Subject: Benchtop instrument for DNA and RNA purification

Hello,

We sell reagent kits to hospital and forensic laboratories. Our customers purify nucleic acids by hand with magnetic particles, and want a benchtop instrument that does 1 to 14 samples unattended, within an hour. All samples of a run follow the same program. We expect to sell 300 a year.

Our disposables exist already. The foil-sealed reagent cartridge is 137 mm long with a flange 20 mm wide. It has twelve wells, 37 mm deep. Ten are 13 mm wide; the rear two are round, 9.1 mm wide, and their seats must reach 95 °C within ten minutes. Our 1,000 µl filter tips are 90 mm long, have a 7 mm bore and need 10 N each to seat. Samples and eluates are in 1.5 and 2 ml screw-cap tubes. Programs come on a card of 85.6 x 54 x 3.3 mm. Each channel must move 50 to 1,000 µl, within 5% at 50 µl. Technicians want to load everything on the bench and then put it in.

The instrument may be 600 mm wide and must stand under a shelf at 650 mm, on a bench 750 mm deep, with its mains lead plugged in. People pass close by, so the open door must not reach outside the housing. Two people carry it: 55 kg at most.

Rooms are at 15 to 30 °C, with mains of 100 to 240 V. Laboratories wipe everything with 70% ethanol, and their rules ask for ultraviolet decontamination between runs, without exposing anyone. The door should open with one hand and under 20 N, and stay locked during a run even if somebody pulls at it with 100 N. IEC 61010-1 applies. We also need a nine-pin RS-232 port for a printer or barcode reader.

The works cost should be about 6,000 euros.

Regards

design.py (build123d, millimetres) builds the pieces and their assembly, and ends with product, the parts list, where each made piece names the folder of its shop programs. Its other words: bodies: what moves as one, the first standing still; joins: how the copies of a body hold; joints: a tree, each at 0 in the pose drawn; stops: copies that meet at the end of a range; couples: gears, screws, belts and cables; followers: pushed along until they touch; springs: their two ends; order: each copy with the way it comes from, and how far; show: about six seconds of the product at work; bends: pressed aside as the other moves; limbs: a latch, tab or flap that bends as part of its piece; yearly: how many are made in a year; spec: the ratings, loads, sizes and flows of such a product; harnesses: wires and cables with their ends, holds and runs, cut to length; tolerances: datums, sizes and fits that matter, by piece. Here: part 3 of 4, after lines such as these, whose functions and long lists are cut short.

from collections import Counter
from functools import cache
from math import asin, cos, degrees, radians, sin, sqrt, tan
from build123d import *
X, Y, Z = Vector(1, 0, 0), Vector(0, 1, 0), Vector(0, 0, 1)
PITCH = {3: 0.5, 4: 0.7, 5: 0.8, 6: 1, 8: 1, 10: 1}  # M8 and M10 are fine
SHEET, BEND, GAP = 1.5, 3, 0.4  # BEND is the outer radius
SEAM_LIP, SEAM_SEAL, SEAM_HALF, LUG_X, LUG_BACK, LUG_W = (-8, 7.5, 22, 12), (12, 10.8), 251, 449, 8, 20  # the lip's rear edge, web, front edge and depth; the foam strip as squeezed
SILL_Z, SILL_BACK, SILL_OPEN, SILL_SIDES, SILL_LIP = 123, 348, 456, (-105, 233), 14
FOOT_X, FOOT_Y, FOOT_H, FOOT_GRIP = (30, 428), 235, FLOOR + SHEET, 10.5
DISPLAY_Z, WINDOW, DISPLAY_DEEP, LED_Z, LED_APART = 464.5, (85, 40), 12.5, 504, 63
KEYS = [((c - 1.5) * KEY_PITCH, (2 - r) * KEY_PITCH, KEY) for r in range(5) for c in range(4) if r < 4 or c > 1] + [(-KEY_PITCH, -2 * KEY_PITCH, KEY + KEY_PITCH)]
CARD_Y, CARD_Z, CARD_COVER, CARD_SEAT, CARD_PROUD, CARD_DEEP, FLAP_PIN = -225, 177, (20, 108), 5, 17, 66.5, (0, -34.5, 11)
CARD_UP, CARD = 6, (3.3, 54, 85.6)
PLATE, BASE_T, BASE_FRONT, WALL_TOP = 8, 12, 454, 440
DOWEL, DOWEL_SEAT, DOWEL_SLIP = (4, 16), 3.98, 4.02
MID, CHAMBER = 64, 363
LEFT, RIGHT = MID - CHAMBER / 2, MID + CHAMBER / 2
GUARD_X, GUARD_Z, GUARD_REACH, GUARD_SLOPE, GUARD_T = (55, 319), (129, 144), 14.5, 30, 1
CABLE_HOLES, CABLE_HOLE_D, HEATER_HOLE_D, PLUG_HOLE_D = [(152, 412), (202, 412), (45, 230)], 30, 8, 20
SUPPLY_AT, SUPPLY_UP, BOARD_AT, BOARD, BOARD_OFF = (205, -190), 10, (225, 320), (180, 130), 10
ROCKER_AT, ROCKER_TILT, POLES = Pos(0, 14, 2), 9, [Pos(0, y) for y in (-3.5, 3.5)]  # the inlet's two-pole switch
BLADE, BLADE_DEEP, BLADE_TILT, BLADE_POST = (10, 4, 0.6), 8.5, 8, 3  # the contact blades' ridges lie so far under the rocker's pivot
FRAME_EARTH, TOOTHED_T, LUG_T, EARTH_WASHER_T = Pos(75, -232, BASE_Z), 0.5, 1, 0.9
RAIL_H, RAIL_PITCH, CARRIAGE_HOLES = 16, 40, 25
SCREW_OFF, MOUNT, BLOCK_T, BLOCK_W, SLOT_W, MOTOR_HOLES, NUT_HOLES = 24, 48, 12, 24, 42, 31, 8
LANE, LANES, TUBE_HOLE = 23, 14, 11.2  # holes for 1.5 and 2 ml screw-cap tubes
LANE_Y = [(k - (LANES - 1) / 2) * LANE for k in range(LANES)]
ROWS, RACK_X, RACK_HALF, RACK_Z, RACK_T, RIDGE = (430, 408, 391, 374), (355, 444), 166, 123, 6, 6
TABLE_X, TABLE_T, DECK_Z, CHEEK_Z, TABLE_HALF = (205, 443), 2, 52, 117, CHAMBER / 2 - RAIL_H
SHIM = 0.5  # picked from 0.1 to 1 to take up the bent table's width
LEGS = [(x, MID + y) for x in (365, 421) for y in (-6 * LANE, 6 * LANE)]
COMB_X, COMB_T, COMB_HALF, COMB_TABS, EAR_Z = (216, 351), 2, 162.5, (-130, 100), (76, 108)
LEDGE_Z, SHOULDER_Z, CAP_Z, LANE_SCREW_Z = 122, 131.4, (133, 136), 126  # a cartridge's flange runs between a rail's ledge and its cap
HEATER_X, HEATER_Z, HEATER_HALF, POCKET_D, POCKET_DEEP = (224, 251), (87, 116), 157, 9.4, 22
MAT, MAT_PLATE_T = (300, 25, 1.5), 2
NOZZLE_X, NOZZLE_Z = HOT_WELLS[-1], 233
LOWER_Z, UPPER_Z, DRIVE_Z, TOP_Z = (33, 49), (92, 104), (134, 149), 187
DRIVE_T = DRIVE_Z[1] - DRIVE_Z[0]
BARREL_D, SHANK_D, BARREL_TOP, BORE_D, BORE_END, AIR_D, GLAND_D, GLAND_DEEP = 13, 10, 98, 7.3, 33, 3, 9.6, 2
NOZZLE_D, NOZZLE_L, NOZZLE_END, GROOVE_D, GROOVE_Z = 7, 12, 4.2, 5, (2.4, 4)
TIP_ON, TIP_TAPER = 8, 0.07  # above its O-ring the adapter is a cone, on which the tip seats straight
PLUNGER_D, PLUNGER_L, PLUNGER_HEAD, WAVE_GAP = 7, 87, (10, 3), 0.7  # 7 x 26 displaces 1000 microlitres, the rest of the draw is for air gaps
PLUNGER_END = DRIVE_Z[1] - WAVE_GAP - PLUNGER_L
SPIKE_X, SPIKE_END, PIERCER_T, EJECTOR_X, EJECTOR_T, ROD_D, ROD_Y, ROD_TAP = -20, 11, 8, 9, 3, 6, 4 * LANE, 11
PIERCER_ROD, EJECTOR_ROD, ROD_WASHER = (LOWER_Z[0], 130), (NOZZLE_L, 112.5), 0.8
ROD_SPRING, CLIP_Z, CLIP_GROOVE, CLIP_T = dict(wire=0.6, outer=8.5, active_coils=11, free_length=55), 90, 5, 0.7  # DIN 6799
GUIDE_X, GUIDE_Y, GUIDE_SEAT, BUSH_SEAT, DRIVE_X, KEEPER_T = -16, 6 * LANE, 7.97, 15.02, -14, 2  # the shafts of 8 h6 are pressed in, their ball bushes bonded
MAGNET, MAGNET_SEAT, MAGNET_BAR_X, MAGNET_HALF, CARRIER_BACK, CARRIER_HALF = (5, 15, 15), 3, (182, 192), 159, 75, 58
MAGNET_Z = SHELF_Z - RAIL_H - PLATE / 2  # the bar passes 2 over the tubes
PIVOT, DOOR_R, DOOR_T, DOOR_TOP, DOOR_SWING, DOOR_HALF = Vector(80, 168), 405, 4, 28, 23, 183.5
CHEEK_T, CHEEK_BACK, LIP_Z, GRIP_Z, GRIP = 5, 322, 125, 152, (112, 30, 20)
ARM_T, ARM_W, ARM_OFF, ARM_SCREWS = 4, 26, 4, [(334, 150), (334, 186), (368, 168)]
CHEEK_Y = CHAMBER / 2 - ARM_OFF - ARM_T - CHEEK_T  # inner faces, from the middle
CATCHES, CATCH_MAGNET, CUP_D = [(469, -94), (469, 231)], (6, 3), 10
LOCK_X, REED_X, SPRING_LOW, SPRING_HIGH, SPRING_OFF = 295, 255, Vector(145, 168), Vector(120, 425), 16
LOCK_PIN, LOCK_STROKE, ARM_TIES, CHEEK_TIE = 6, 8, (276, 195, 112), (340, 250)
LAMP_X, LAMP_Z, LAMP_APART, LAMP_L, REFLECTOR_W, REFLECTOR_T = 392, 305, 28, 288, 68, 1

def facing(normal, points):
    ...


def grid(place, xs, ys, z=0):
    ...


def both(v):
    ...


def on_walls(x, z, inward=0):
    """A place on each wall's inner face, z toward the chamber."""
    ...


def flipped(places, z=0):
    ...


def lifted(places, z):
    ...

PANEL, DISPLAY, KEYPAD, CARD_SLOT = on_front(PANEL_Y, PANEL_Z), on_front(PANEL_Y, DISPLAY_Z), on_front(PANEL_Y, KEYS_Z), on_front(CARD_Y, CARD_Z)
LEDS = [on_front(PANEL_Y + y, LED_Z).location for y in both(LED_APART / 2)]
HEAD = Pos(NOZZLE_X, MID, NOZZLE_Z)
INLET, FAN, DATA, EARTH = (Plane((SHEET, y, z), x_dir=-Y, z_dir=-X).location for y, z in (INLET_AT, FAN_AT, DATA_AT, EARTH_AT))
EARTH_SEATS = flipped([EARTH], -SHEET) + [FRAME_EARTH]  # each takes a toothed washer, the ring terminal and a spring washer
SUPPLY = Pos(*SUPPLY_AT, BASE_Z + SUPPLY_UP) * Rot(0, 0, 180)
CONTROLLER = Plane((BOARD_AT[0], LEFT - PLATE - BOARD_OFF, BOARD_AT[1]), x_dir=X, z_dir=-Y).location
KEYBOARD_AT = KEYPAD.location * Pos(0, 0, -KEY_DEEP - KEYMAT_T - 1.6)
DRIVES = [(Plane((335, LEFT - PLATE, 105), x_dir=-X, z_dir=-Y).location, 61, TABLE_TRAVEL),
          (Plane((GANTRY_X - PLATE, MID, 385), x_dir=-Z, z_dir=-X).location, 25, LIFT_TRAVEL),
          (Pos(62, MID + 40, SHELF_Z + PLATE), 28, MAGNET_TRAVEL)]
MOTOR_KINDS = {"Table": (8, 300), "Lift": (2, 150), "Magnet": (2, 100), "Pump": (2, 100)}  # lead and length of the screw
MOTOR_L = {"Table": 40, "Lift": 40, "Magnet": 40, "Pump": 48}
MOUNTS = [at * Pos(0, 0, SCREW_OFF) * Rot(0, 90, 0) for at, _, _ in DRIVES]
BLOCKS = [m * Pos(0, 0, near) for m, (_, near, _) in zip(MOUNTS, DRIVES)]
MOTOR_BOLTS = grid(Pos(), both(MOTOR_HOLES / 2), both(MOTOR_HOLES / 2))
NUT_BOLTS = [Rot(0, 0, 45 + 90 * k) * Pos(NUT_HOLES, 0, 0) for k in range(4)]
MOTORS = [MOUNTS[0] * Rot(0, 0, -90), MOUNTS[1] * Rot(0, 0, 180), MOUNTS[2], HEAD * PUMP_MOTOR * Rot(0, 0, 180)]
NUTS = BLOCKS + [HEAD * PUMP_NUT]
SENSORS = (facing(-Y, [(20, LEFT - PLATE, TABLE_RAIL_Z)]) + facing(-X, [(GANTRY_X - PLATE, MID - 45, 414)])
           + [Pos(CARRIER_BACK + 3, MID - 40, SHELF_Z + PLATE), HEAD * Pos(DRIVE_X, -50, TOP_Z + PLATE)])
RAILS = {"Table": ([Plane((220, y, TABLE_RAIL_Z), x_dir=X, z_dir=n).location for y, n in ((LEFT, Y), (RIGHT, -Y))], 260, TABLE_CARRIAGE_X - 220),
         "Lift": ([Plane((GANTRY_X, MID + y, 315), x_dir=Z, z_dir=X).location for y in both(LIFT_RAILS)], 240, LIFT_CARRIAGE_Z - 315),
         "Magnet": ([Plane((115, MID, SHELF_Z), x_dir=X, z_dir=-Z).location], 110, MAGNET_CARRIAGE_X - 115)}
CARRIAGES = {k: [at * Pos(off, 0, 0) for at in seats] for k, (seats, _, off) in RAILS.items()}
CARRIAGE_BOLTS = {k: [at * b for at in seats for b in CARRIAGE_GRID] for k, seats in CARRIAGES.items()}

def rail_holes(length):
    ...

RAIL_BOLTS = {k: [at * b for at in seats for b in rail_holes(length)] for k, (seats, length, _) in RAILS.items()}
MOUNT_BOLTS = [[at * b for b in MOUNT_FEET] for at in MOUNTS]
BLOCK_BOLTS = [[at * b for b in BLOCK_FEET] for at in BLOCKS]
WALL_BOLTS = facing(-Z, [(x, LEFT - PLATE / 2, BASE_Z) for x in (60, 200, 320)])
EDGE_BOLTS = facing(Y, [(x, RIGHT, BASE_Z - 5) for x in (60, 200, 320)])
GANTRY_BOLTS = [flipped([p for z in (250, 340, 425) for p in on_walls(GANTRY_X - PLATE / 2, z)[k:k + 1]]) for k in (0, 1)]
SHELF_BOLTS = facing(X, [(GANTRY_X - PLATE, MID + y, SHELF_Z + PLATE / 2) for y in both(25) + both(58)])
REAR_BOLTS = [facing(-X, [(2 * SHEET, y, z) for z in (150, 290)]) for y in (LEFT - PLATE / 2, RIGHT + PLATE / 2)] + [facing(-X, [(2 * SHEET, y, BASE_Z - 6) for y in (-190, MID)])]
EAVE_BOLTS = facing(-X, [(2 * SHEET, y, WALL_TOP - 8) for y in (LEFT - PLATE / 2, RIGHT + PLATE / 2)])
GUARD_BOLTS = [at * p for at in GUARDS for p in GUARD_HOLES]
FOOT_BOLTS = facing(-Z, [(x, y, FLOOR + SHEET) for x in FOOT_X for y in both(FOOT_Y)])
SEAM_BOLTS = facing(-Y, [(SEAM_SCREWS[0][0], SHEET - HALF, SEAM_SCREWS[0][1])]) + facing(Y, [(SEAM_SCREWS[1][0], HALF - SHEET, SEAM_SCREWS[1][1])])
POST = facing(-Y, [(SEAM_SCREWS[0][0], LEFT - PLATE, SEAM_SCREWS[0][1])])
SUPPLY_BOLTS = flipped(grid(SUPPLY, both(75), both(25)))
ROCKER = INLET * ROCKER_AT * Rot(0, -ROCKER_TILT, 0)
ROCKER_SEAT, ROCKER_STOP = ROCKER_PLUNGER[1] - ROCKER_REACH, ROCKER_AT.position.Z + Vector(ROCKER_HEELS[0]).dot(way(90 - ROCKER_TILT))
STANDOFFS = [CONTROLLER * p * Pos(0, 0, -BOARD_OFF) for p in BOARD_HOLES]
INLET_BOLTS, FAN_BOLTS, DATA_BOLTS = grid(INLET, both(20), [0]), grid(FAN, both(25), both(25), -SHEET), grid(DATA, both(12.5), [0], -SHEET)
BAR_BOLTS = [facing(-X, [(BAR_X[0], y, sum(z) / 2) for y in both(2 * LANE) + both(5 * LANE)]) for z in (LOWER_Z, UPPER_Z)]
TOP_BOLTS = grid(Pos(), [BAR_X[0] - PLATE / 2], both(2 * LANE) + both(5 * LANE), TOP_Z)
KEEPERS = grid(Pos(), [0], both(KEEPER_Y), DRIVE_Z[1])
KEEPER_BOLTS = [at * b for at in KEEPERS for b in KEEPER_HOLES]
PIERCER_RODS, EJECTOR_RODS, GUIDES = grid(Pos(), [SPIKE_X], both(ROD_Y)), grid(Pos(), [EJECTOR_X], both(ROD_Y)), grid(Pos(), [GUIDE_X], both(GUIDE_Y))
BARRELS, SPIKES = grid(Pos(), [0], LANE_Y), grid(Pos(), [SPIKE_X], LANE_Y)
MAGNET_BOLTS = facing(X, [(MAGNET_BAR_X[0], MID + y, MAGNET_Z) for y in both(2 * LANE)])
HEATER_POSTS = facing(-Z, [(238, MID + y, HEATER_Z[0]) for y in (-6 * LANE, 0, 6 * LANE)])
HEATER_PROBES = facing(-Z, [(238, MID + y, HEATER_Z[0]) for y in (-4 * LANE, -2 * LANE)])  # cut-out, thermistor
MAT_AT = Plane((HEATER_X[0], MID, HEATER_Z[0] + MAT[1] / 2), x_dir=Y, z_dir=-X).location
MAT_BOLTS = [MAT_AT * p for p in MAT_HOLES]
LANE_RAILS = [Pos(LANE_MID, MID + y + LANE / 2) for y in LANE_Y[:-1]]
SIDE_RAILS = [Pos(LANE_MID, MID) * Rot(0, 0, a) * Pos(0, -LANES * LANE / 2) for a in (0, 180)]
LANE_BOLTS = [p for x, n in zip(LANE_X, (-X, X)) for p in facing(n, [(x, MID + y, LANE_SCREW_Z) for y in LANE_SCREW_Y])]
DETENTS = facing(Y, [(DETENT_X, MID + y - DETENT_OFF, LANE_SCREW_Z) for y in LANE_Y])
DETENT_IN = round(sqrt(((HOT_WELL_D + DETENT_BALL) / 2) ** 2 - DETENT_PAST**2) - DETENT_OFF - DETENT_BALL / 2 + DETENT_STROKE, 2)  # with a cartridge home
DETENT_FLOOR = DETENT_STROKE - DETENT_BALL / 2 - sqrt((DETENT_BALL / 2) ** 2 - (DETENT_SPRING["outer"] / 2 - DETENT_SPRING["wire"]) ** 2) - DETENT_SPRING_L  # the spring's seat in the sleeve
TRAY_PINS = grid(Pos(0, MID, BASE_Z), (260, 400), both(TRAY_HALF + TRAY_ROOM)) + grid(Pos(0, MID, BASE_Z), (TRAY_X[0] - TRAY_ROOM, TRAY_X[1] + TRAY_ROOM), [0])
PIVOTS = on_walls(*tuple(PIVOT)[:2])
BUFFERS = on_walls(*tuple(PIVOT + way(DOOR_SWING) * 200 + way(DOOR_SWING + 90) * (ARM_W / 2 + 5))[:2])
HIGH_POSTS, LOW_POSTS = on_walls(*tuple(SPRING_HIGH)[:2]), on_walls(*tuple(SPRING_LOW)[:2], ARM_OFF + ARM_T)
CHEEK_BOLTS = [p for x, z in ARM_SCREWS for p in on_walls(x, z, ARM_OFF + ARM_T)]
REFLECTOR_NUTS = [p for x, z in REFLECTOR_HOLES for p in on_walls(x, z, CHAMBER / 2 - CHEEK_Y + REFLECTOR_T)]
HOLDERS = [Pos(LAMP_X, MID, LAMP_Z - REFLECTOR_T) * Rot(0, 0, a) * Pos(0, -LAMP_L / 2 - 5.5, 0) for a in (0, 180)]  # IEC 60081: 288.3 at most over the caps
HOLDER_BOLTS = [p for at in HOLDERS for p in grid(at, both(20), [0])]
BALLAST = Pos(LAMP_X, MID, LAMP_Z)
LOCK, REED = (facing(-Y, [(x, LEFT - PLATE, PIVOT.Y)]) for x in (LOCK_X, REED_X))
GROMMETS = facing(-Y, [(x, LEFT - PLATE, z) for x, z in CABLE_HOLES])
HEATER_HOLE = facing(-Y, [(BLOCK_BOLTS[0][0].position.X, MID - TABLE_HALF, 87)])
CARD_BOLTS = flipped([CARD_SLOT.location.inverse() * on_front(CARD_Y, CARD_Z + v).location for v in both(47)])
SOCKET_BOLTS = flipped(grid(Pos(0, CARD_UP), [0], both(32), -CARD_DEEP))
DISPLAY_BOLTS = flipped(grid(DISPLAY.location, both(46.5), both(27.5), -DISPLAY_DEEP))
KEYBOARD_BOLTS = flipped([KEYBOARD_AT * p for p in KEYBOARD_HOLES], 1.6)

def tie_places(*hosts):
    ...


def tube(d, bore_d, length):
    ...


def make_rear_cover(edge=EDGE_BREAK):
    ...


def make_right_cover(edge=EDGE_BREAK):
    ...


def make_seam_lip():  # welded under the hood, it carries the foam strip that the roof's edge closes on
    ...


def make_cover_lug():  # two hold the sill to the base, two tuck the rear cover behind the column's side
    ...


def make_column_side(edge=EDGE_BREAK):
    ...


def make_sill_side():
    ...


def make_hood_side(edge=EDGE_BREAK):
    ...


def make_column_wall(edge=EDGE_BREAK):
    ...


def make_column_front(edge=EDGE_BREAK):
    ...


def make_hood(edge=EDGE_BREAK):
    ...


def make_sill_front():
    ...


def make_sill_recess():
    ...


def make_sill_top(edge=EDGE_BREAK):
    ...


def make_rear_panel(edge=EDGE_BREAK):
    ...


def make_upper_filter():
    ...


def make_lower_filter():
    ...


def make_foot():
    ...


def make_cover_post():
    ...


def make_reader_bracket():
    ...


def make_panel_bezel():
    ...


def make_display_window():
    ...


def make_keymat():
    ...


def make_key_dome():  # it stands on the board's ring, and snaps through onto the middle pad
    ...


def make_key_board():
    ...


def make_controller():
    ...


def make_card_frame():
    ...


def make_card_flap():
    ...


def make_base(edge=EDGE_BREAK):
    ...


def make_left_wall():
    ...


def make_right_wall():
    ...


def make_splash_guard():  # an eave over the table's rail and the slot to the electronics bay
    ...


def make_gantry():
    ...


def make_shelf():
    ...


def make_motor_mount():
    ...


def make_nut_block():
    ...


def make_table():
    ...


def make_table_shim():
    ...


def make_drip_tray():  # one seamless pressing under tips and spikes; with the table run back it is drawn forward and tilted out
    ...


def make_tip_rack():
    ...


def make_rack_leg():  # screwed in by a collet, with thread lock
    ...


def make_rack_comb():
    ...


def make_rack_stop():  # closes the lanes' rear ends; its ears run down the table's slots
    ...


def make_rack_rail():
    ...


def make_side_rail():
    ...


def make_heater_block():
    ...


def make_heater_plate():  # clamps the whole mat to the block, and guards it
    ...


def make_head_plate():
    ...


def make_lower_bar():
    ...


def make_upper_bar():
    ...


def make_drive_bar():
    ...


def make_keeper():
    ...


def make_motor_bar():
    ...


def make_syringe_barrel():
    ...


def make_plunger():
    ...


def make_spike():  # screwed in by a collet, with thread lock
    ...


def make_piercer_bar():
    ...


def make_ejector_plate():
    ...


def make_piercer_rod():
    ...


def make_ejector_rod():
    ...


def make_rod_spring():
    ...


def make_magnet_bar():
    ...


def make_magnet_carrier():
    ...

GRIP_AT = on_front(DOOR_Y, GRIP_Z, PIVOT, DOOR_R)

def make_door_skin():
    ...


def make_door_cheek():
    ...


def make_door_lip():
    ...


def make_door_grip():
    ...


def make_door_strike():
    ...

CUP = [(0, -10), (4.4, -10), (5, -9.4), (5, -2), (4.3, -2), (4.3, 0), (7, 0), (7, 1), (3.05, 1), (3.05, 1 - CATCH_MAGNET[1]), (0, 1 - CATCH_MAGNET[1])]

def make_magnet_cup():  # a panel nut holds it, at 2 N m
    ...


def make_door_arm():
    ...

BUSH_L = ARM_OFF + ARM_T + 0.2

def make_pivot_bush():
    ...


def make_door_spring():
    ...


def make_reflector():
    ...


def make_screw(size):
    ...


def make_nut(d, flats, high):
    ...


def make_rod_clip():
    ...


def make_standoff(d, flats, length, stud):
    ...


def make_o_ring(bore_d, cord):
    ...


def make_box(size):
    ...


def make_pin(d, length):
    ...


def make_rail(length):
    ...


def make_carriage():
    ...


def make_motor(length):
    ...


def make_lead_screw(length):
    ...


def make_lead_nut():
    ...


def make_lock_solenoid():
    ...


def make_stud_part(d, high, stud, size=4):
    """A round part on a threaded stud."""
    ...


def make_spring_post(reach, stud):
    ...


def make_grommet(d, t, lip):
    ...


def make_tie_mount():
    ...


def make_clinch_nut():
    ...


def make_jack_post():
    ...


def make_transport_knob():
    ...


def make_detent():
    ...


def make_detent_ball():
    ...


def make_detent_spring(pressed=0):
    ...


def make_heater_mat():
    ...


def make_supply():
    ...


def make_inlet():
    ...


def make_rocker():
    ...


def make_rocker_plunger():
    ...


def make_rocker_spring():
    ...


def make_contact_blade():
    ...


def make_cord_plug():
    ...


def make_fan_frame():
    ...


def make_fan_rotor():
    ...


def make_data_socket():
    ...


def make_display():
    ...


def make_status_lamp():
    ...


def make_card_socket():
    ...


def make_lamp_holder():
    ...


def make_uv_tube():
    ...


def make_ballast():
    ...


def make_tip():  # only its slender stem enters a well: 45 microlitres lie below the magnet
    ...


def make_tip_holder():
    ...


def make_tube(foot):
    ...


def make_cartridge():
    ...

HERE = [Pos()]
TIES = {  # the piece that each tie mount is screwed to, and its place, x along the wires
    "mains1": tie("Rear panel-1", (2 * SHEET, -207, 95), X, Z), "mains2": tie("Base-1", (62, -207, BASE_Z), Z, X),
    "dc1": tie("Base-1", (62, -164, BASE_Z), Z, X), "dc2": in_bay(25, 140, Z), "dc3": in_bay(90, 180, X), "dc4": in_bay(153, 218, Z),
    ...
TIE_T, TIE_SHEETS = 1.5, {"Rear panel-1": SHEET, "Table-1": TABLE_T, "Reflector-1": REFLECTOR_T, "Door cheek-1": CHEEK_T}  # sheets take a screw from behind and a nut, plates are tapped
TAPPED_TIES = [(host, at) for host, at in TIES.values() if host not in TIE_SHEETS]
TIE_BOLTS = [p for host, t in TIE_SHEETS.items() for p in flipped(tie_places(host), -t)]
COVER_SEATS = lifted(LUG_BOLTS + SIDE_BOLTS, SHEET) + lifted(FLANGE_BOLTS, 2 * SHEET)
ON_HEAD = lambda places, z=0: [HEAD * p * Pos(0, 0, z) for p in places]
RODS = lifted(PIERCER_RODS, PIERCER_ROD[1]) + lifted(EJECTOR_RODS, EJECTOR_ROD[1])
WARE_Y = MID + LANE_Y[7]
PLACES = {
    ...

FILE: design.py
    "Display window": [DISPLAY.location * Pos(0, 0, -1.5)], "Display": [DISPLAY.location * Pos(0, 0, -DISPLAY_DEEP)], "Status lamp": lifted(LEDS, -5),
    "Keymat": [KEYBOARD_AT * Pos(0, 0, 1.6)], "Key board": [KEYBOARD_AT], "Key dome": [KEYBOARD_AT * Pos(u, v, 1.6) for u, v, _ in KEYS],
    "Card frame": [CARD_SLOT.location], "Card flap": [CARD_SLOT.location], "Flap pin": [CARD_SLOT.location * p for p in facing(X, [(-9, *FLAP_PIN[1:])])],
    "Flap magnet": [CARD_SLOT.location * Pos(0, 40, CARD_SEAT + z) for z in (-2, 0)], "Card socket": [CARD_SLOT.location * Pos(0, CARD_UP, -CARD_DEEP)],

    "Program card": [CARD_SLOT.location * Pos(0, CARD_UP, -CARD_DEEP - 5)],
    "Base": HERE, "Left wall": HERE, "Right wall": HERE, "Gantry": HERE, "Shelf": HERE, "Motor mount": MOUNTS, "Nut block": BLOCKS,
    **{f"{k} rail": RAILS[k][0] for k in RAILS}, **{f"{k} carriage": CARRIAGES[k] for k in RAILS},
    **{f"{k} {part}": [at[n]] for n, k in enumerate(MOTOR_KINDS) for part, at in (("motor", MOTORS), ("lead screw", MOTORS), ("lead nut", NUTS))},
    "Home sensor": lifted(SENSORS[:3], 1 - PLATE - RAIL_H) + lifted(SENSORS[3:], -13), "Sensor nut": SENSORS + REED,
    "Table": HERE, "Table shim": lifted(CARRIAGES["Table"][1:], RAIL_H), "Drip tray": HERE, "Tray pin": lifted(TRAY_PINS, -11), "Tip rack": HERE, "Rack leg": [Pos(*p, DECK_Z) for p in LEGS], "Rack comb": [Pos(COMB_X[1], MID)],
    "Rack rail": LANE_RAILS, "Side rail": SIDE_RAILS, "Rack stop": [Pos(COMB_X[0], MID)], "Detent": DETENTS, "Detent ball": DETENTS[:6] + lifted(DETENTS[6:8], -DETENT_IN) + DETENTS[8:],
    "Detent spring": lifted(DETENTS[6:8], DETENT_FLOOR), "Idle detent spring": lifted(DETENTS[:6] + DETENTS[8:], DETENT_FLOOR),  # in the loaded and in the empty lanes
    "Heater block": HERE, "Heater post": HEATER_POSTS, "Heater mat": [MAT_AT], "Heater plate": HERE,
    "Thermal cut-out": HEATER_PROBES[:1], "Thermistor": HEATER_PROBES[1:],
    **dict.fromkeys(("Head plate", "Lower bar", "Upper bar", "Drive bar", "Motor bar", "Piercer bar", "Ejector plate"), [HEAD]),
    "Syringe barrel": ON_HEAD(BARRELS), "Plunger": ON_HEAD(BARRELS, PLUNGER_END), "Plunger seal": ON_HEAD(BARRELS, BARREL_TOP - GLAND_DEEP + 0.75),
    "Tip seal": ON_HEAD(BARRELS, sum(GROOVE_Z) / 2), "Spike": ON_HEAD(SPIKES, SPIKE_END), "Keeper": ON_HEAD(KEEPERS), "Plunger washer": ON_HEAD(BARRELS, DRIVE_Z[1] - WAVE_GAP),
    "Guide shaft": ON_HEAD(GUIDES, UPPER_Z[0] + 2), "Ball bush": ON_HEAD(GUIDES, DRIVE_Z[0] - 3), "Rod bush": ON_HEAD(PIERCER_RODS + EJECTOR_RODS, LOWER_Z[0]),
    "Piercer rod": ON_HEAD(PIERCER_RODS, PIERCER_ROD[0]), "Ejector rod": ON_HEAD(EJECTOR_RODS, EJECTOR_ROD[0]), "Rod washer": ON_HEAD(RODS),
    "Rod spring": ON_HEAD(PIERCER_RODS + EJECTOR_RODS, LOWER_Z[1]), "Rod clip": ON_HEAD([p * Rot(0, 0, 180) for p in PIERCER_RODS] + EJECTOR_RODS, CLIP_Z),
    "Magnet bar": HERE, "Magnet carrier": HERE, "Bead magnet": [Pos(MAGNET_BAR_X[1] - MAGNET_SEAT + MAGNET[0] / 2, MID + y, MAGNET_Z - MAGNET[2] / 2) for y in LANE_Y],
    "Door skin": HERE, "Door lip": HERE, "Door grip": [GRIP_AT.location], "Door cheek": [Pos(0, MID - CHEEK_Y), Pos(0, MID + CHEEK_Y + CHEEK_T)],
    "Door arm": [Pos(0, LEFT + ARM_OFF + ARM_T), Pos(0, RIGHT - ARM_OFF)], "Door strike": [Pos(*p, LIP_Z - 1) for p in CATCHES],
    "Magnet cup": [Pos(*p, SILL_Z) for p in CATCHES], "Catch magnet": [Pos(*p, SILL_Z + CUP[-1][1]) for p in CATCHES],
    "Catch nut": [Pos(*p, SILL_Z - SHEET - 5) * Rot(0, 0, 30) for p in CATCHES],
    "Pivot bush": PIVOTS, "Pivot washer": lifted(PIVOTS, BUSH_L), "Door buffer": BUFFERS, "Wall post": HIGH_POSTS, "Arm post": LOW_POSTS,
    "Door spring": [Plane((SPRING_LOW.X, p.position.Y, SPRING_LOW.Y), z_dir=((SPRING_HIGH - SPRING_LOW).X, 0, (SPRING_HIGH - SPRING_LOW).Y)).location * Pos(0, 0, 2) for p in lifted(PIVOTS, SPRING_OFF)],
    "Lock solenoid": LOCK, "Lock pin": lifted(LOCK, -PLATE), "Door switch": lifted(REED, -PLATE - 2), "Switch magnet": on_walls(REED_X, PIVOT.Y, ARM_OFF)[:1],
    "Reflector": HERE, "Reflector nut": REFLECTOR_NUTS, "Lamp holder": HOLDERS, "Ballast": [BALLAST], "UV tube": [Pos(LAMP_X + x, MID, LAMP_Z - REFLECTOR_T - 15) for x in both(LAMP_APART / 2)],
    "Supply": [SUPPLY], "Supply spacer": SUPPLY_BOLTS, "Controller": [CONTROLLER], "Standoff": STANDOFFS, "Grommet": GROMMETS, "Table grommet": HEATER_HOLE, "Tie mount": [at for _, at in TIES.values()],
    "Tie nut": [p for host in TIE_SHEETS for p in lifted(tie_places(host), TIE_T)], "Jack post": lifted(DATA_BOLTS, SHEET), "Inlet": [INLET], "Rocker": [ROCKER],
    **dict.fromkeys(("Rocker plunger", "Rocker spring"), [ROCKER * p for p in lifted(POLES, ROCKER_SEAT)]), "Contact blade": [INLET * ROCKER_AT * p for p in lifted(POLES, -BLADE_DEEP)],
    "Inlet nut": flipped(INLET_BOLTS, -SHEET), "Cord plug": [INLET * Pos(0, -13.5, 3)], "Earth stud": flipped([EARTH]), "Earth washer": lifted(EARTH_SEATS, TOOTHED_T + LUG_T),
    "Earth nut": lifted(EARTH_SEATS[:1], TOOTHED_T + LUG_T + EARTH_WASHER_T),
    "Fan": flipped([FAN], -SHEET), "Fan rotor": flipped([FAN], -SHEET), "Fan nut": flipped(FAN_BOLTS, -25), "Data socket": [DATA * Pos(0, 0, -SHEET)],
    "Toothed washer": lifted(sum(REAR_BOLTS, []), SHEET) + COVER_SEATS + EARTH_SEATS,  # they bite through the paint, and earth the covers to the frame
    "Cheek washer": lifted(CHEEK_BOLTS, CHEEK_T) + flipped(REFLECTOR_NUTS, -REFLECTOR_T - CHEEK_T),
    "Cartridge": [Pos(0, WARE_Y + y, SHOULDER_Z) for y in (0, -LANE)], "Tip": [Pos(NOZZLE_X, WARE_Y, NOZZLE_Z + TIP_ON)], "Tip holder": [Pos(ROWS[1], WARE_Y, RACK_Z + RACK_T)],
    "Elution tube": [Pos(ROWS[0], WARE_Y, RACK_Z + RACK_T)], "Sample tube": [Pos(ROWS[3], WARE_Y, RACK_Z + RACK_T)]}

SCREWS = {  # size, and where the heads bear; those of the slides, the head, the rack and the door's pivots are set with thread lock
    "Wall screw": ("ISO4762 M4x12", lifted(WALL_BOLTS + GANTRY_BOLTS[0] + GANTRY_BOLTS[1] + EDGE_BOLTS, 3.6)),
    "Shelf screw": ("ISO4762 M4x12", lifted(SHELF_BOLTS, 3.6)),
    "Mount screw": ("ISO4762 M4x12", lifted(sum(MOUNT_BOLTS, []), 3.6)),
    "Block screw": ("ISO4762 M4x12", lifted(BLOCK_BOLTS[1] + BLOCK_BOLTS[2], 3.6)),
    "Post screw": ("ISO4762 M4x12", lifted(flipped(POST), 3.6)),
    "Bar screw": ("ISO4762 M4x12", ON_HEAD(BAR_BOLTS[0] + BAR_BOLTS[1], 3.6)),
    "Motor bar screw": ("ISO7380 M4x16", ON_HEAD(TOP_BOLTS, PLATE)),
    "Piercer screw": ("ISO7380 M4x16", ON_HEAD(flipped(PIERCER_RODS, PIERCER_ROD[0] - PIERCER_T))),
    "Ejector screw": ("ISO7380 M4x10", ON_HEAD(flipped(EJECTOR_RODS, EJECTOR_ROD[0] - EJECTOR_T))),
    "Rod screw": ("ISO7380 M4x10", ON_HEAD(RODS, ROD_WASHER)),
    "Table block screw": ("ISO7380 M4x10", lifted(BLOCK_BOLTS[0], TABLE_T)),
    "Heater screw": ("ISO7380 M4x10", lifted(HEATER_POSTS, HEATER_Z[0] - DECK_Z + TABLE_T)),
    "Panel screw": ("ISO7380 M4x10", lifted(sum(REAR_BOLTS, []), SHEET + TOOTHED_T)),
    "Eave screw": ("ISO7380 M4x10", lifted(EAVE_BOLTS, 2 * SHEET)),
    "Cover screw": ("ISO7380 M4x10", lifted(COVER_SEATS, TOOTHED_T)),
    "Earth screw": ("ISO7380 M4x10", lifted(EARTH_SEATS[1:], TOOTHED_T + LUG_T + EARTH_WASHER_T)),
    "Reflector screw": ("ISO7380 M4x12", lifted(PLACES["Cheek washer"][6:], 1)),
    "Cheek screw": ("ISO7380 M4x10", lifted(PLACES["Cheek washer"][:6], 1)),
    "Supply screw": ("ISO4762 M4x20", lifted(SUPPLY_BOLTS, SUPPLY_UP + 7)),
    "Fan screw": ("ISO7380 M4x30", lifted(FAN_BOLTS, SHEET)),
    "Seam screw": ("ISO10642 M4x8", lifted(SEAM_BOLTS, SHEET)),
    "Foot screw": ("ISO4762 M5x20", lifted(FOOT_BOLTS, FOOT_GRIP)),
    "Pivot screw": ("ISO7380 M6x16", lifted(PIVOTS, BUSH_L + 1.6)),
    **{f"{k} rail screw": ("ISO4762 M3x12", lifted(RAIL_BOLTS[k], 5.5)) for k in RAILS},
    "Table carriage screw": ("ISO7380 M3x6", lifted(CARRIAGE_BOLTS["Table"][:4], TABLE_T) + lifted(CARRIAGE_BOLTS["Table"][4:], TABLE_T + SHIM)),
    "Lift carriage screw": ("ISO4762 M3x8", lifted(CARRIAGE_BOLTS["Lift"], 4.7)),
    "Magnet carriage screw": ("ISO4762 M3x8", lifted(CARRIAGE_BOLTS["Magnet"], 4.7)),
    **{f"{k} motor screw": ("ISO4762 M3x12", [at * p * Pos(0, 0, PLATE) for p in MOTOR_BOLTS]) for k, at in zip(MOTOR_KINDS, MOTORS)},
    **{f"{k} nut screw": ("ISO4762 M3x16", [at * p * Pos(0, 0, BLOCK_T) for p in NUT_BOLTS]) for k, at in zip(RAILS, BLOCKS)},
    "Pump nut screw": ("ISO7380 M3x20", [NUTS[3] * p * Pos(0, 0, DRIVE_T) for p in NUT_BOLTS]),
    "Magnet bar screw": ("ISO7380 M3x16", lifted(MAGNET_BOLTS, MAGNET_BAR_X[1] - MAGNET_BAR_X[0])),
    "Keeper screw": ("ISO7380 M3x8", ON_HEAD(KEEPER_BOLTS, KEEPER_T)),
    "Holder screw": ("ISO7380 M3x8", lifted(HOLDER_BOLTS, REFLECTOR_T)),
    "Ballast screw": ("ISO7380 M3x6", flipped(grid(BALLAST, [0], both(45)), -REFLECTOR_T)),
    "Board screw": ("ISO7380 M3x6", lifted(STANDOFFS, BOARD_OFF + 1.6)),
    "Rack screw": ("ISO7380 M3x8", lifted(LANE_BOLTS, COMB_T)),
    "Mat screw": ("ISO7380 M3x10", lifted(MAT_BOLTS, MAT[2] + MAT_PLATE_T)),
    "Guard screw": ("ISO7380 M3x8", lifted(GUARD_BOLTS, GUARD_T)),
    "Tie screw": ("ISO7380 M3x6", lifted([at for _, at in TAPPED_TIES], TIE_T)),
    "Sheet tie screw": ("ISO7380 M3x6", TIE_BOLTS[:3]),
    "Cheek tie screw": ("ISO7380 M3x10", TIE_BOLTS[3:]),
    "Inlet screw": ("ISO10642 M3x8", lifted(INLET_BOLTS, 3)),
    "Key board screw": ("TAPPING 2.2x6.5", lifted(KEYBOARD_BOLTS, 1.6)),
    "Display screw": ("TAPPING 2.2x6.5", lifted(DISPLAY_BOLTS, 1.6)),
    "Card frame screw": ("TAPPING 2.2x6.5", [CARD_SLOT.location * p * Pos(0, 0, SHEET) for p in CARD_BOLTS]),
    "Card socket screw": ("TAPPING 2.9x9.5", [CARD_SLOT.location * p * Pos(0, 0, 3) for p in SOCKET_BOLTS])}
PLACES |= {name: places for name, (_, places) in SCREWS.items()}


def copies(name, piece=None):
    piece = piece or make_screw(SCREWS[name][0])
    return [at * piece for at in PLACES[name]]


if __name__ == "__main__":
    assembly = Compound(children=[
        *copies("Rear cover", make_rear_cover()),  # Rear cover
        *copies("Right cover", make_right_cover()),  # Right cover
        *copies("Rear panel", make_rear_panel()),  # Rear panel
        *copies("Upper filter", make_upper_filter()),  # Upper filter
        *copies("Lower filter", make_lower_filter()),  # Lower filter
        *copies("Column side", make_column_side()),  # Column side
        *copies("Column front", make_column_front()),  # Column front
        *copies("Column wall", make_column_wall()),  # Column wall
        *copies("Hood", make_hood()),  # Hood
        *copies("Hood side", make_hood_side()),  # Hood side
        *copies("Sill top", make_sill_top()),  # Sill top
        *copies("Sill side", make_sill_side()),  # Sill side
        *copies("Sill recess", make_sill_recess()),  # Sill recess
        *copies("Panel bezel", make_panel_bezel()),  # Panel bezel
        *copies("Sill front", make_sill_front()),  # Sill front
        *copies("Foot", make_foot()),  # Foot
        *copies("Cover post", make_cover_post()),  # Cover post
        *copies("Cover lug", make_cover_lug()),  # Cover lug
        *copies("Seam lip", make_seam_lip()),  # Seam lip
        *copies("Seam seal", make_box((*SEAM_SEAL, 2 * SEAM_HALF))),  # Seam seal
        *copies("Clinch nut", make_clinch_nut()),  # Clinch nut
        *copies("Transport knob", make_transport_knob()),  # Transport knob
        *copies("Reader bracket", make_reader_bracket()),  # Reader bracket
        *copies("Display window", make_display_window()),  # Display window
        *copies("Display", make_display()),  # Display
        *copies("Status lamp", make_status_lamp()),  # Status lamp
        *copies("Keymat", make_keymat()),  # Keymat
        *copies("Key board", make_key_board()),  # Key board
        *copies("Key dome", make_key_dome()),  # Key dome
        *copies("Card frame", make_card_frame()),  # Card frame
        *copies("Card flap", make_card_flap()),  # Card flap
        *copies("Flap pin", make_pin(3, 18)),  # Flap pin
        *copies("Flap magnet", make_pin(5, 2)),  # Flap magnet
        *copies("Card socket", make_card_socket()),  # Card socket
        *copies("Program card", make_box(CARD)),  # Program card
        *copies("Base", make_base()),  # Base
        *copies("Left wall", make_left_wall()),  # Left wall
        *copies("Right wall", make_right_wall()),  # Right wall
        *copies("Gantry", make_gantry()),  # Gantry
        *copies("Shelf", make_shelf()),  # Shelf
        *copies("Dowel", make_pin(*DOWEL)),  # Dowel
        *copies("Splash guard", make_splash_guard()),  # Splash guard
        *copies("Motor mount", make_motor_mount()),  # Motor mount
        *copies("Nut block", make_nut_block()),  # Nut block
        *copies("Table rail", make_rail(RAILS["Table"][1])),  # Table rail
        *copies("Lift rail", make_rail(RAILS["Lift"][1])),  # Lift rail
        *copies("Magnet rail", make_rail(RAILS["Magnet"][1])),  # Magnet rail
        *copies("Table carriage", make_carriage()),  # Table carriage
        *copies("Lift carriage", make_carriage()),  # Lift carriage
        *copies("Magnet carriage", make_carriage()),  # Magnet carriage
        *copies("Table motor", make_motor(MOTOR_L["Table"])),  # Table motor
        *copies("Table lead screw", make_lead_screw(MOTOR_KINDS["Table"][1])),  # Table lead screw
        *copies("Table lead nut", make_lead_nut()),  # Table lead nut
        *copies("Lift motor", make_motor(MOTOR_L["Lift"])),  # Lift motor
        *copies("Lift lead screw", make_lead_screw(MOTOR_KINDS["Lift"][1])),  # Lift lead screw
        *copies("Lift lead nut", make_lead_nut()),  # Lift lead nut
        *copies("Magnet motor", make_motor(MOTOR_L["Magnet"])),  # Magnet motor
        *copies("Magnet lead screw", make_lead_screw(MOTOR_KINDS["Magnet"][1])),  # Magnet lead screw
        *copies("Magnet lead nut", make_lead_nut()),  # Magnet lead nut
        *copies("Pump motor", make_motor(MOTOR_L["Pump"])),  # Pump motor
        *copies("Pump lead screw", make_lead_screw(MOTOR_KINDS["Pump"][1])),  # Pump lead screw
        *copies("Pump lead nut", make_lead_nut()),  # Pump lead nut
        *copies("Home sensor", make_pin(8, 35)),  # Home sensor
        *copies("Sensor nut", make_nut(8, 13, 4)),  # Sensor nut
        *copies("Table", make_table()),  # Table
        *copies("Table shim", make_table_shim()),  # Table shim
        *copies("Drip tray", make_drip_tray()),  # Drip tray
        *copies("Tray pin", make_pin(3, 16)),  # Tray pin
        *copies("Tip rack", make_tip_rack()),  # Tip rack
        *copies("Rack leg", make_rack_leg()),  # Rack leg
        *copies("Rack comb", make_rack_comb()),  # Rack comb
        *copies("Rack rail", make_rack_rail()),  # Rack rail
        *copies("Rack stop", make_rack_stop()),  # Rack stop
        *copies("Side rail", make_side_rail()),  # Side rail
        *copies("Detent", make_detent()),  # Detent
        *copies("Detent ball", make_detent_ball()),  # Detent ball
        *copies("Detent spring", make_detent_spring(DETENT_IN)),  # Detent spring
        *copies("Idle detent spring", make_detent_spring()),  # Idle detent spring
        *copies("Heater block", make_heater_block()),  # Heater block
        *copies("Heater post", make_standoff(4, 8, HEATER_Z[0] - DECK_Z, 7)),  # Heater post
        *copies("Heater mat", make_heater_mat()),  # Heater mat
        *copies("Heater plate", make_heater_plate()),  # Heater plate
        *copies("Thermal cut-out", make_stud_part(16, 11, 6)),  # Thermal cut-out
        *copies("Thermistor", make_stud_part(7, 8, 6)),  # Thermistor
        *copies("Head plate", make_head_plate()),  # Head plate
        *copies("Lower bar", make_lower_bar()),  # Lower bar
        *copies("Upper bar", make_upper_bar()),  # Upper bar
        *copies("Drive bar", make_drive_bar()),  # Drive bar
        *copies("Motor bar", make_motor_bar()),  # Motor bar
        *copies("Piercer bar", make_piercer_bar()),  # Piercer bar
        *copies("Ejector plate", make_ejector_plate()),  # Ejector plate
        *copies("Syringe barrel", make_syringe_barrel()),  # Syringe barrel
        *copies("Plunger", make_plunger()),  # Plunger
        *copies("Plunger seal", make_o_ring(PLUNGER_D, 1.5)),  # Plunger seal
        *copies("Tip seal", make_o_ring(GROOVE_D, 1.2)),  # Tip seal
        *copies("Spike", make_spike()),  # Spike
        *copies("Keeper", make_keeper()),  # Keeper
        *copies("Plunger washer", tube(10, 5.3, 0.5)),  # Plunger washer
        *copies("Guide shaft", make_pin(8, 100)),  # Guide shaft
        *copies("Ball bush", tube(15, 8.04, 24)),  # Ball bush
        *copies("Rod bush", tube(10.03, ROD_D + 0.06, 16)),  # Rod bush
        *copies("Piercer rod", make_piercer_rod()),  # Piercer rod
        *copies("Ejector rod", make_ejector_rod()),  # Ejector rod
        *copies("Rod washer", tube(9, 4.3, ROD_WASHER)),  # Rod washer
        *copies("Rod spring", make_rod_spring()),  # Rod spring
        *copies("Rod clip", make_rod_clip()),  # Rod clip
        *copies("Magnet bar", make_magnet_bar()),  # Magnet bar
        *copies("Magnet carrier", make_magnet_carrier()),  # Magnet carrier
        *copies("Bead magnet", make_box(MAGNET)),  # Bead magnet
        *copies("Door skin", make_door_skin()),  # Door skin
        *copies("Door lip", make_door_lip()),  # Door lip
        *copies("Door grip", make_door_grip()),  # Door grip
        *copies("Door cheek", make_door_cheek()),  # Door cheek
        *copies("Door arm", make_door_arm()),  # Door arm
        *copies("Door strike", make_door_strike()),  # Door strike
        *copies("Magnet cup", make_magnet_cup()),  # Magnet cup
        *copies("Catch magnet", make_pin(*CATCH_MAGNET)),  # Catch magnet
        *copies("Catch nut", make_nut(10, 16, 5)),  # Catch nut
        *copies("Pivot bush", make_pivot_bush()),  # Pivot bush
        *copies("Pivot washer", tube(18, 6.4, 1.6)),  # Pivot washer
        *copies("Door buffer", make_stud_part(10, 10, 7, 5)),  # Door buffer
        *copies("Wall post", make_spring_post(SPRING_OFF, 7)),  # Wall post
        *copies("Arm post", make_spring_post(SPRING_OFF - ARM_OFF - ARM_T, ARM_T)),  # Arm post
        *copies("Door spring", make_door_spring()),  # Door spring
        *copies("Lock solenoid", make_lock_solenoid()),  # Lock solenoid

        *copies("Lock pin", make_pin(LOCK_PIN, 28)),  # Lock pin
        *copies("Door switch", make_pin(8, 28)),  # Door switch
        *copies("Switch magnet", make_pin(6, 3)),  # Switch magnet
        *copies("Reflector", make_reflector()),  # Reflector
        *copies("Reflector nut", make_nut(4, 7, 3.2)),  # Reflector nut
        *copies("Lamp holder", make_lamp_holder()),  # Lamp holder
        *copies("Ballast", make_ballast()),  # Ballast
        *copies("UV tube", make_uv_tube()),  # UV tube
        *copies("Supply", make_supply()),  # Supply
        *copies("Supply spacer", tube(10, 4.3, SUPPLY_UP)),  # Supply spacer
        *copies("Controller", make_controller()),  # Controller
        *copies("Standoff", make_standoff(3, 5.5, BOARD_OFF, 6)),  # Standoff
        *copies("Grommet", make_grommet(CABLE_HOLE_D, PLATE, 2)),  # Grommet
        *copies("Table grommet", make_grommet(HEATER_HOLE_D, TABLE_T, 1.2)),  # Table grommet
        *copies("Tie mount", make_tie_mount()),  # Tie mount
        *copies("Tie nut", make_nut(3, 5.5, 2.4)),  # Tie nut
        *copies("Inlet", make_inlet()),  # Inlet
        *copies("Rocker", make_rocker()),  # Rocker
        *copies("Rocker plunger", make_rocker_plunger()),  # Rocker plunger
        *copies("Rocker spring", make_rocker_spring()),  # Rocker spring
        *copies("Contact blade", make_contact_blade()),  # Contact blade
        *copies("Inlet nut", make_nut(3, 5.5, 2.4)),  # Inlet nut
        *copies("Cord plug", make_cord_plug()),  # Cord plug
        *copies("Earth stud", make_pin(4, 12)),  # Earth stud
        *copies("Earth washer", tube(7.6, 4.1, EARTH_WASHER_T)),  # Earth washer
        *copies("Earth nut", make_nut(4, 7, 3.2)),  # Earth nut
        *copies("Fan", make_fan_frame()),  # Fan
        *copies("Fan rotor", make_fan_rotor()),  # Fan rotor
        *copies("Fan nut", make_nut(4, 7, 3.2)),  # Fan nut
        *copies("Data socket", make_data_socket()),  # Data socket
        *copies("Jack post", make_jack_post()),  # Jack post
        *copies("Toothed washer", tube(8, 4.3, TOOTHED_T)),  # Toothed washer
        *copies("Cheek washer", tube(12, 4.3, 1)),  # Cheek washer
        *copies("Cartridge", make_cartridge()),  # Cartridge
        *copies("Tip", make_tip()),  # Tip
        *copies("Tip holder", make_tip_holder()),  # Tip holder
        *copies("Elution tube", make_tube(2)),  # Elution tube
        *copies("Sample tube", make_tube(5)),  # Sample tube
        *copies("Wall screw"),  # Wall screw
        *copies("Shelf screw"),  # Shelf screw
        *copies("Mount screw"),  # Mount screw
        *copies("Block screw"),  # Block screw
        *copies("Post screw"),  # Post screw
        *copies("Bar screw"),  # Bar screw
        *copies("Motor bar screw"),  # Motor bar screw
        *copies("Piercer screw"),  # Piercer screw
        *copies("Ejector screw"),  # Ejector screw
        *copies("Rod screw"),  # Rod screw
        *copies("Table block screw"),  # Table block screw
        *copies("Heater screw"),  # Heater screw
        *copies("Panel screw"),  # Panel screw
        *copies("Eave screw"),  # Eave screw
        *copies("Cover screw"),  # Cover screw
        *copies("Earth screw"),  # Earth screw
        *copies("Reflector screw"),  # Reflector screw
        *copies("Cheek screw"),  # Cheek screw
        *copies("Supply screw"),  # Supply screw
        *copies("Fan screw"),  # Fan screw
        *copies("Seam screw"),  # Seam screw
        *copies("Foot screw"),  # Foot screw
        *copies("Pivot screw"),  # Pivot screw
        *copies("Table rail screw"),  # Table rail screw
        *copies("Lift rail screw"),  # Lift rail screw
        *copies("Magnet rail screw"),  # Magnet rail screw
        *copies("Table carriage screw"),  # Table carriage screw
        *copies("Lift carriage screw"),  # Lift carriage screw
        *copies("Magnet carriage screw"),  # Magnet carriage screw
        *copies("Table motor screw"),  # Table motor screw
        *copies("Lift motor screw"),  # Lift motor screw
        *copies("Magnet motor screw"),  # Magnet motor screw
        *copies("Pump motor screw"),  # Pump motor screw
        *copies("Table nut screw"),  # Table nut screw
        *copies("Lift nut screw"),  # Lift nut screw
        *copies("Magnet nut screw"),  # Magnet nut screw
        *copies("Pump nut screw"),  # Pump nut screw
        *copies("Magnet bar screw"),  # Magnet bar screw
        *copies("Keeper screw"),  # Keeper screw
        *copies("Holder screw"),  # Holder screw
        *copies("Ballast screw"),  # Ballast screw
        *copies("Board screw"),  # Board screw
        *copies("Rack screw"),  # Rack screw
        *copies("Mat screw"),  # Mat screw
        *copies("Guard screw"),  # Guard screw
        *copies("Tie screw"),  # Tie screw
        *copies("Sheet tie screw"),  # Sheet tie screw
        *copies("Cheek tie screw"),  # Cheek tie screw
        *copies("Inlet screw"),  # Inlet screw
        *copies("Key board screw"),  # Key board screw
        *copies("Display screw"),  # Display screw
        *copies("Card frame screw"),  # Card frame screw
        *copies("Card socket screw"),  # Card socket screw
    ])


def every(*names):
    return [f"{name}-{k + 1}" for name in names for k in range(len(PLACES[name]))]


def some(name, *numbers):
    return [f"{name}-{k}" for k in numbers]


def place_of(copy):
    name, number = copy.rsplit("-", 1)
    return PLACES[name][int(number) - 1]


def spot(place, x=0, y=0, z=0):
    return [round(v, 3) for v in (place * Pos(x, y, z)).position]


def heading(place, v=Z):
    return [round(b - a, 5) for a, b in zip(place.position, (place * Pos(v)).position)]


def put(what, way_in=None, travel=40, **more):
    """One step: a piece's every copy, or the copies or group named."""
    what = what if isinstance(what, list) else [what] if what[0] == "@" else every(what)
    return [{"put": what} | ({"from": list(way_in), "travel": travel} if way_in else {}) | more]


def fit(what, travel=20, sign=1):
    """Steps for copies that go in along their own axes, one step for each way."""
    ways = {}
    for copy in every(what) if isinstance(what, str) else what:
        ways.setdefault(tuple(heading(place_of(copy), Z * sign)), []).append(copy)
    return [step for axis, group in ways.items() for step in put(group, axis, travel)]


def group(name, *steps):
    return [{"group": name, "steps": sum(steps, [])}]


def rail_steps(kind, k):
    """A rail goes on with its carriage, which is pushed aside for the screws under it."""
    seats, length, off = RAILS[kind]
    holes, at, carriage = rail_holes(length), seats[k - 1], f"{kind} carriage-{k}"
    screws = {f"{kind} rail screw-{(k - 1) * len(holes) + n + 1}": abs(p.position.X - off) < 34 for n, p in enumerate(holes)}
    return (put([f"{kind} rail-{k}", carriage], heading(at)) + fit([s for s in screws if not screws[s]])
            + put([s for s in screws if screws[s]], heading(at), 20, aside={carriage: heading(at, X * (-80 if off > 0 else 52))}))


def motor_steps(kind):
    n = list(MOTOR_KINDS).index(kind)
    return (put(every(f"{kind} motor", f"{kind} lead screw", f"{kind} lead nut"), heading(MOTORS[n], -Z), MOTOR_KINDS[kind][1] + 10)
            + fit(f"{kind} motor screw", 13) + fit(f"{kind} nut screw", 130 if kind == "Lift" else 21))


def sensor_steps(k):
    return fit(some("Home sensor", k)) + fit(some("Sensor nut", k), 30)


def mount_steps(k):
    return put(some("Motor mount", k), heading(DRIVES[k - 1][0])) + fit(some("Mount screw", 2 * k - 1, 2 * k)) + sensor_steps(k)


def mounts_on(*hosts):
    return [f"Tie mount-{k}" for k, (host, _) in enumerate(TIES.values(), 1) if host in hosts]


def tie_fixings(*hosts):
    """The screws, and the nuts, of the tie mounts on these pieces."""
    sheets = [k for k, host in enumerate(TIE_SHEETS) if host in hosts]
    screws = [f"Tie screw-{k}" for k, (host, _) in enumerate(TAPPED_TIES, 1) if host in hosts]
    return screws + [every("Sheet tie screw", "Cheek tie screw")[k] for k in sheets], [every("Tie nut")[k] for k in sheets]


def ties_on(*hosts):
    return sum(tie_fixings(*hosts), mounts_on(*hosts))


def tie_steps(*hosts):
    return [step for what in (mounts_on(*hosts), *tie_fixings(*hosts)) for step in fit(what, 12)]


def made(material, finish, *names):
    return {name: {"folder": name.lower().replace(" ", "_"), "material": material, "finish": finish} for name in names}


def bought(what, material, finish, grams, *threads, **more):
    return {"bought": what, "material": material, "finish": finish, "grams": grams} | ({"threads": sum(threads, [])} if threads else {}) | more


def thread(d, z0, z1, places=HERE, male=False, pitch=None):
    return [{"male": male, "d": d, "pitch": pitch or PITCH[d], "from": spot(p, z=z0), "to": spot(p, z=z1)} for p in places]


def slide(name, on, copy, axis, ends, **more):
    return {"name": name, "type": "slide", "on": on, "moves": name, "at": spot(copy), "axis": list(axis), "range": ends} | more


def hinge(name, on, at, axis, **more):
    return {"name": name, "type": "hinge", "on": on, "moves": name, "at": at, "axis": list(axis)} | more


GREY, STEEL, ALUMINIUM, BLUE = "#a9abb6 paint", "stainless steel", "aluminium", "#1c1a8f clear"
INLET_UNIT, DETENT_UNIT = "IEC appliance inlet with switch and fuse, C14, 10 A, screwed, rocker 3 N", "ball plunger M4 x 9, slot, stainless, 4 to 9 N"
pieces = (
    made("steel DC01", GREY, "Rear cover", "Right cover", "Rear panel", "Column side", "Column front", "Column wall", "Hood", "Hood side", "Sill top", "Sill side", "Sill front", "Sill recess",
         "Seam lip", "Cover lug")
    | made("foam", "black foam", "Upper filter", "Lower filter") | made("acetal (POM)", "white plastic", "Foot") | made("brass C360", "brass", "Pivot bush")
    | made("PA12", "#e4e2da plastic", "Reader bracket") | made("PA12", "#9a9c9e plastic", "Panel bezel") | made("PA12", "black plastic", "Card frame", "Card flap")
    | made("silicone", "#eeeeee rubber", "Keymat") | made("FR4", "green", "Key board", "Controller")
    | made("polycarbonate (PC)", BLUE, "Display window", "Door skin", "Door cheek", "Door lip", "Door grip")
    | made("aluminium 6061-T6", ALUMINIUM, "Base", "Left wall", "Right wall", "Gantry", "Shelf", "Motor mount", "Nut block", "Cover post", "Tip rack", "Rack leg", "Heater block",
           "Head plate", "Lower bar", "Upper bar", "Drive bar", "Motor bar", "Piercer bar", "Magnet bar", "Magnet carrier")
    | made("aluminium 6063-T6", ALUMINIUM, "Rack rail", "Side rail") | made("aluminium 5052-H32", ALUMINIUM, "Reflector") | made("stainless steel 430", STEEL, "Door strike")
    | made("stainless steel 304", STEEL, "Table", "Table shim", "Drip tray", "Splash guard", "Rack comb", "Rack stop", "Heater plate", "Keeper", "Ejector plate", "Door arm", "Rod spring", "Door spring")
    | made("stainless steel 303", STEEL, "Syringe barrel", "Plunger", "Spike", "Piercer rod", "Ejector rod", "Magnet cup") | made("stainless spring steel 301", STEEL, "Key dome")
    | {name: {"bought": size} for name, (size, _) in SCREWS.items()}
    | {name: {"bought": size} for name, size in {
        "Flap pin": "ISO2338 3x18", "Tray pin": "ISO2338 3x16", "Rod clip": "DIN6799 5", "Rod washer": "ISO7089 M4", "Flap magnet": "MAGNET 5x2", "Switch magnet": "MAGNET 6x3", "Catch magnet": "MAGNET 6x3", "Sensor nut": "ISO4035 M8x1", "Catch nut": "ISO4035 M10x1", "Reflector nut": "ISO4032 M4",
        "Fan nut": "ISO4032 M4", "Earth nut": "ISO4032 M4", "Inlet nut": "ISO4032 M3", "Tie nut": "ISO4032 M3", "Earth stud": "STUD M4x12", "Clinch nut": "CLINCH M4",
        "Dowel": "ISO2338 4x16", "Plunger washer": "DIN137 M5"}.items()}
    | {"Plunger seal": {"bought": "ORING 7x1.5", "material": "rubber FKM"}, "Tip seal": {"bought": "ORING 5x1.2", "material": "rubber FKM"},
       "Home sensor": bought("inductive sensor M8 x 35, NPN, 2 mm on all metals, 24 V 0.2 W", "stainless steel", STEEL, 15, thread(8, 0, 35, male=True)),
       "Door switch": bought("reed switch M8 x 28, 1 A 100 V", "brass", "nickel", 10, thread(8, 0, 28, male=True)),
       "Lock solenoid": bought("tubular push solenoid 24 V 4 W, pin 6, stroke 8, spring return", "zinc steel", "zinc steel", 60, thread(10, -PLATE, 0, male=True)),
       "Lock pin": bought("tubular push solenoid 24 V 4 W, pin 6, stroke 8, spring return", "stainless steel", STEEL, 6.2),
       "Heater post": bought("hexagon standoff M4 x 35, male-female, PA66", "PA6", "white plastic", 2, thread(4, -7, 0, male=True), thread(4, 25.4, 35)),
       "Standoff": bought("hexagon standoff M3 x 10, male-female", "brass", "nickel", 2, thread(3, -6, 0, male=True), thread(3, 2.8, 10)),
       "Heater mat": bought("silicone heater mat 300 x 25, five holes, 24 V 120 W", "silicone", "#b5402a rubber", 20),
       "Detent": bought(DETENT_UNIT, "stainless steel", STEEL, 0.7, thread(4, -9, 0, male=True)),  # set to a gauge, with thread lock
       "Detent ball": bought(DETENT_UNIT, "stainless steel", STEEL, 0.06), **{name: bought(DETENT_UNIT, "stainless steel", STEEL, 0.07) for name in ("Detent spring", "Idle detent spring")},
       "Transport knob": bought("knurled shoulder thumb screw M4, shoulder 8 x 16", "stainless steel", "red paint", 24, thread(4, -8, 0, male=True)),
       "Supply spacer": bought("aluminium spacer 10 x 4.3 x 10", "aluminium", ALUMINIUM, 1.7),
       "Seam seal": bought("self-adhesive closed-cell EPDM foam strip 12 x 15", "foam", "black foam", 8),
       "Jack post": bought("D-sub jack post, 4-40 UNC inside, M3 stud", "brass", "nickel", 1, thread(3, -6, 0, male=True)),
       "Thermal cut-out": bought("bimetal thermal cut-out 110 C, 10 A, M4 stud", "brass", "brass", 6, thread(4, -6, 0, male=True)),
       "Thermistor": bought("thermistor probe NTC 10k, M4 stud", "brass", "brass", 3, thread(4, -6, 0, male=True)),
       "Guide shaft": bought("hardened ground shaft 8 h6 x 100", "bearing steel", "ground steel", 39),
       "Ball bush": bought("linear ball bush 8 x 15 x 24, standard, 274 N", "bearing steel", "ground steel", 16),
       "Rod bush": bought("sintered bush 6 E7 x 10 r7 x 16", "sintered bronze", "bronze", 5),
       "Pivot washer": bought("large washer ISO 7093 M6", "stainless steel", STEEL, 2.8),
       "Cheek washer": bought("large washer ISO 7093 M4", "stainless steel", STEEL, 0.8),
       "Toothed washer": bought("toothed lock washer DIN 6798 A M4, 4.3 x 8 x 0.5", "spring steel", "zinc steel", 0.1),
       "Earth washer": bought("spring lock washer M4, DIN 127 B, 4.1 x 7.6 x 0.9", "spring steel", "zinc steel", 0.2),
       "Bead magnet": bought("neodymium block magnet 15 x 15 x 5, N45, nickel-plated", "neodymium", "nickel", 8.4),
       "Door buffer": bought("steel stop pin with urethane sleeve 10 x 10, M5 stud", "stainless steel", "black rubber", 4, thread(5, -7, 0, male=True)),
       "Wall post": bought("spring anchor post M4 x 23", "stainless steel", STEEL, 3, thread(4, -7, 0, male=True)),
       "Arm post": bought("spring anchor post M4 x 15", "stainless steel", STEEL, 3, thread(4, -ARM_T, 0, male=True)),
       "Grommet": bought("rubber grommet for a 30 hole in 8 plate", "rubber", "black rubber", 4),
       "Table grommet": bought("split rubber grommet for an 8 hole in 2 sheet", "rubber", "black rubber", 0.2),
       "Tie mount": bought("screw-fixed cable tie mount 15 x 10, UV-stable", "PA6", "black plastic", 0.4),
       "Supply": bought("enclosed power supply 24 V 200 W, 8.8 A, 215 x 115 x 30, with terminal cover", "aluminium", ALUMINIUM, 660, thread(4, 0, 4, grid(Pos(), both(75), both(25)))),
       "Inlet": bought(INLET_UNIT, "pa6", "black plastic", 28), "Rocker": bought(INLET_UNIT, "pc", "red plastic", 1.5), "Contact blade": bought(INLET_UNIT, "brass", "brass", 0.3),
       "Rocker plunger": bought(INLET_UNIT, "pa6", "white plastic", 0.02), "Rocker spring": bought(INLET_UNIT, "stainless steel", STEEL, 0.04),
       "Cord plug": bought("C13 connector of a mains cord, 10 A", "PVC", "black plastic", 30),
       "Fan": bought("ball-bearing cooling fan 60 x 25, 24 V 2 W", "pbt", "black plastic", 38), "Fan rotor": bought("ball-bearing cooling fan 60 x 25, 24 V 2 W", "pbt", "dark grey plastic", 26),
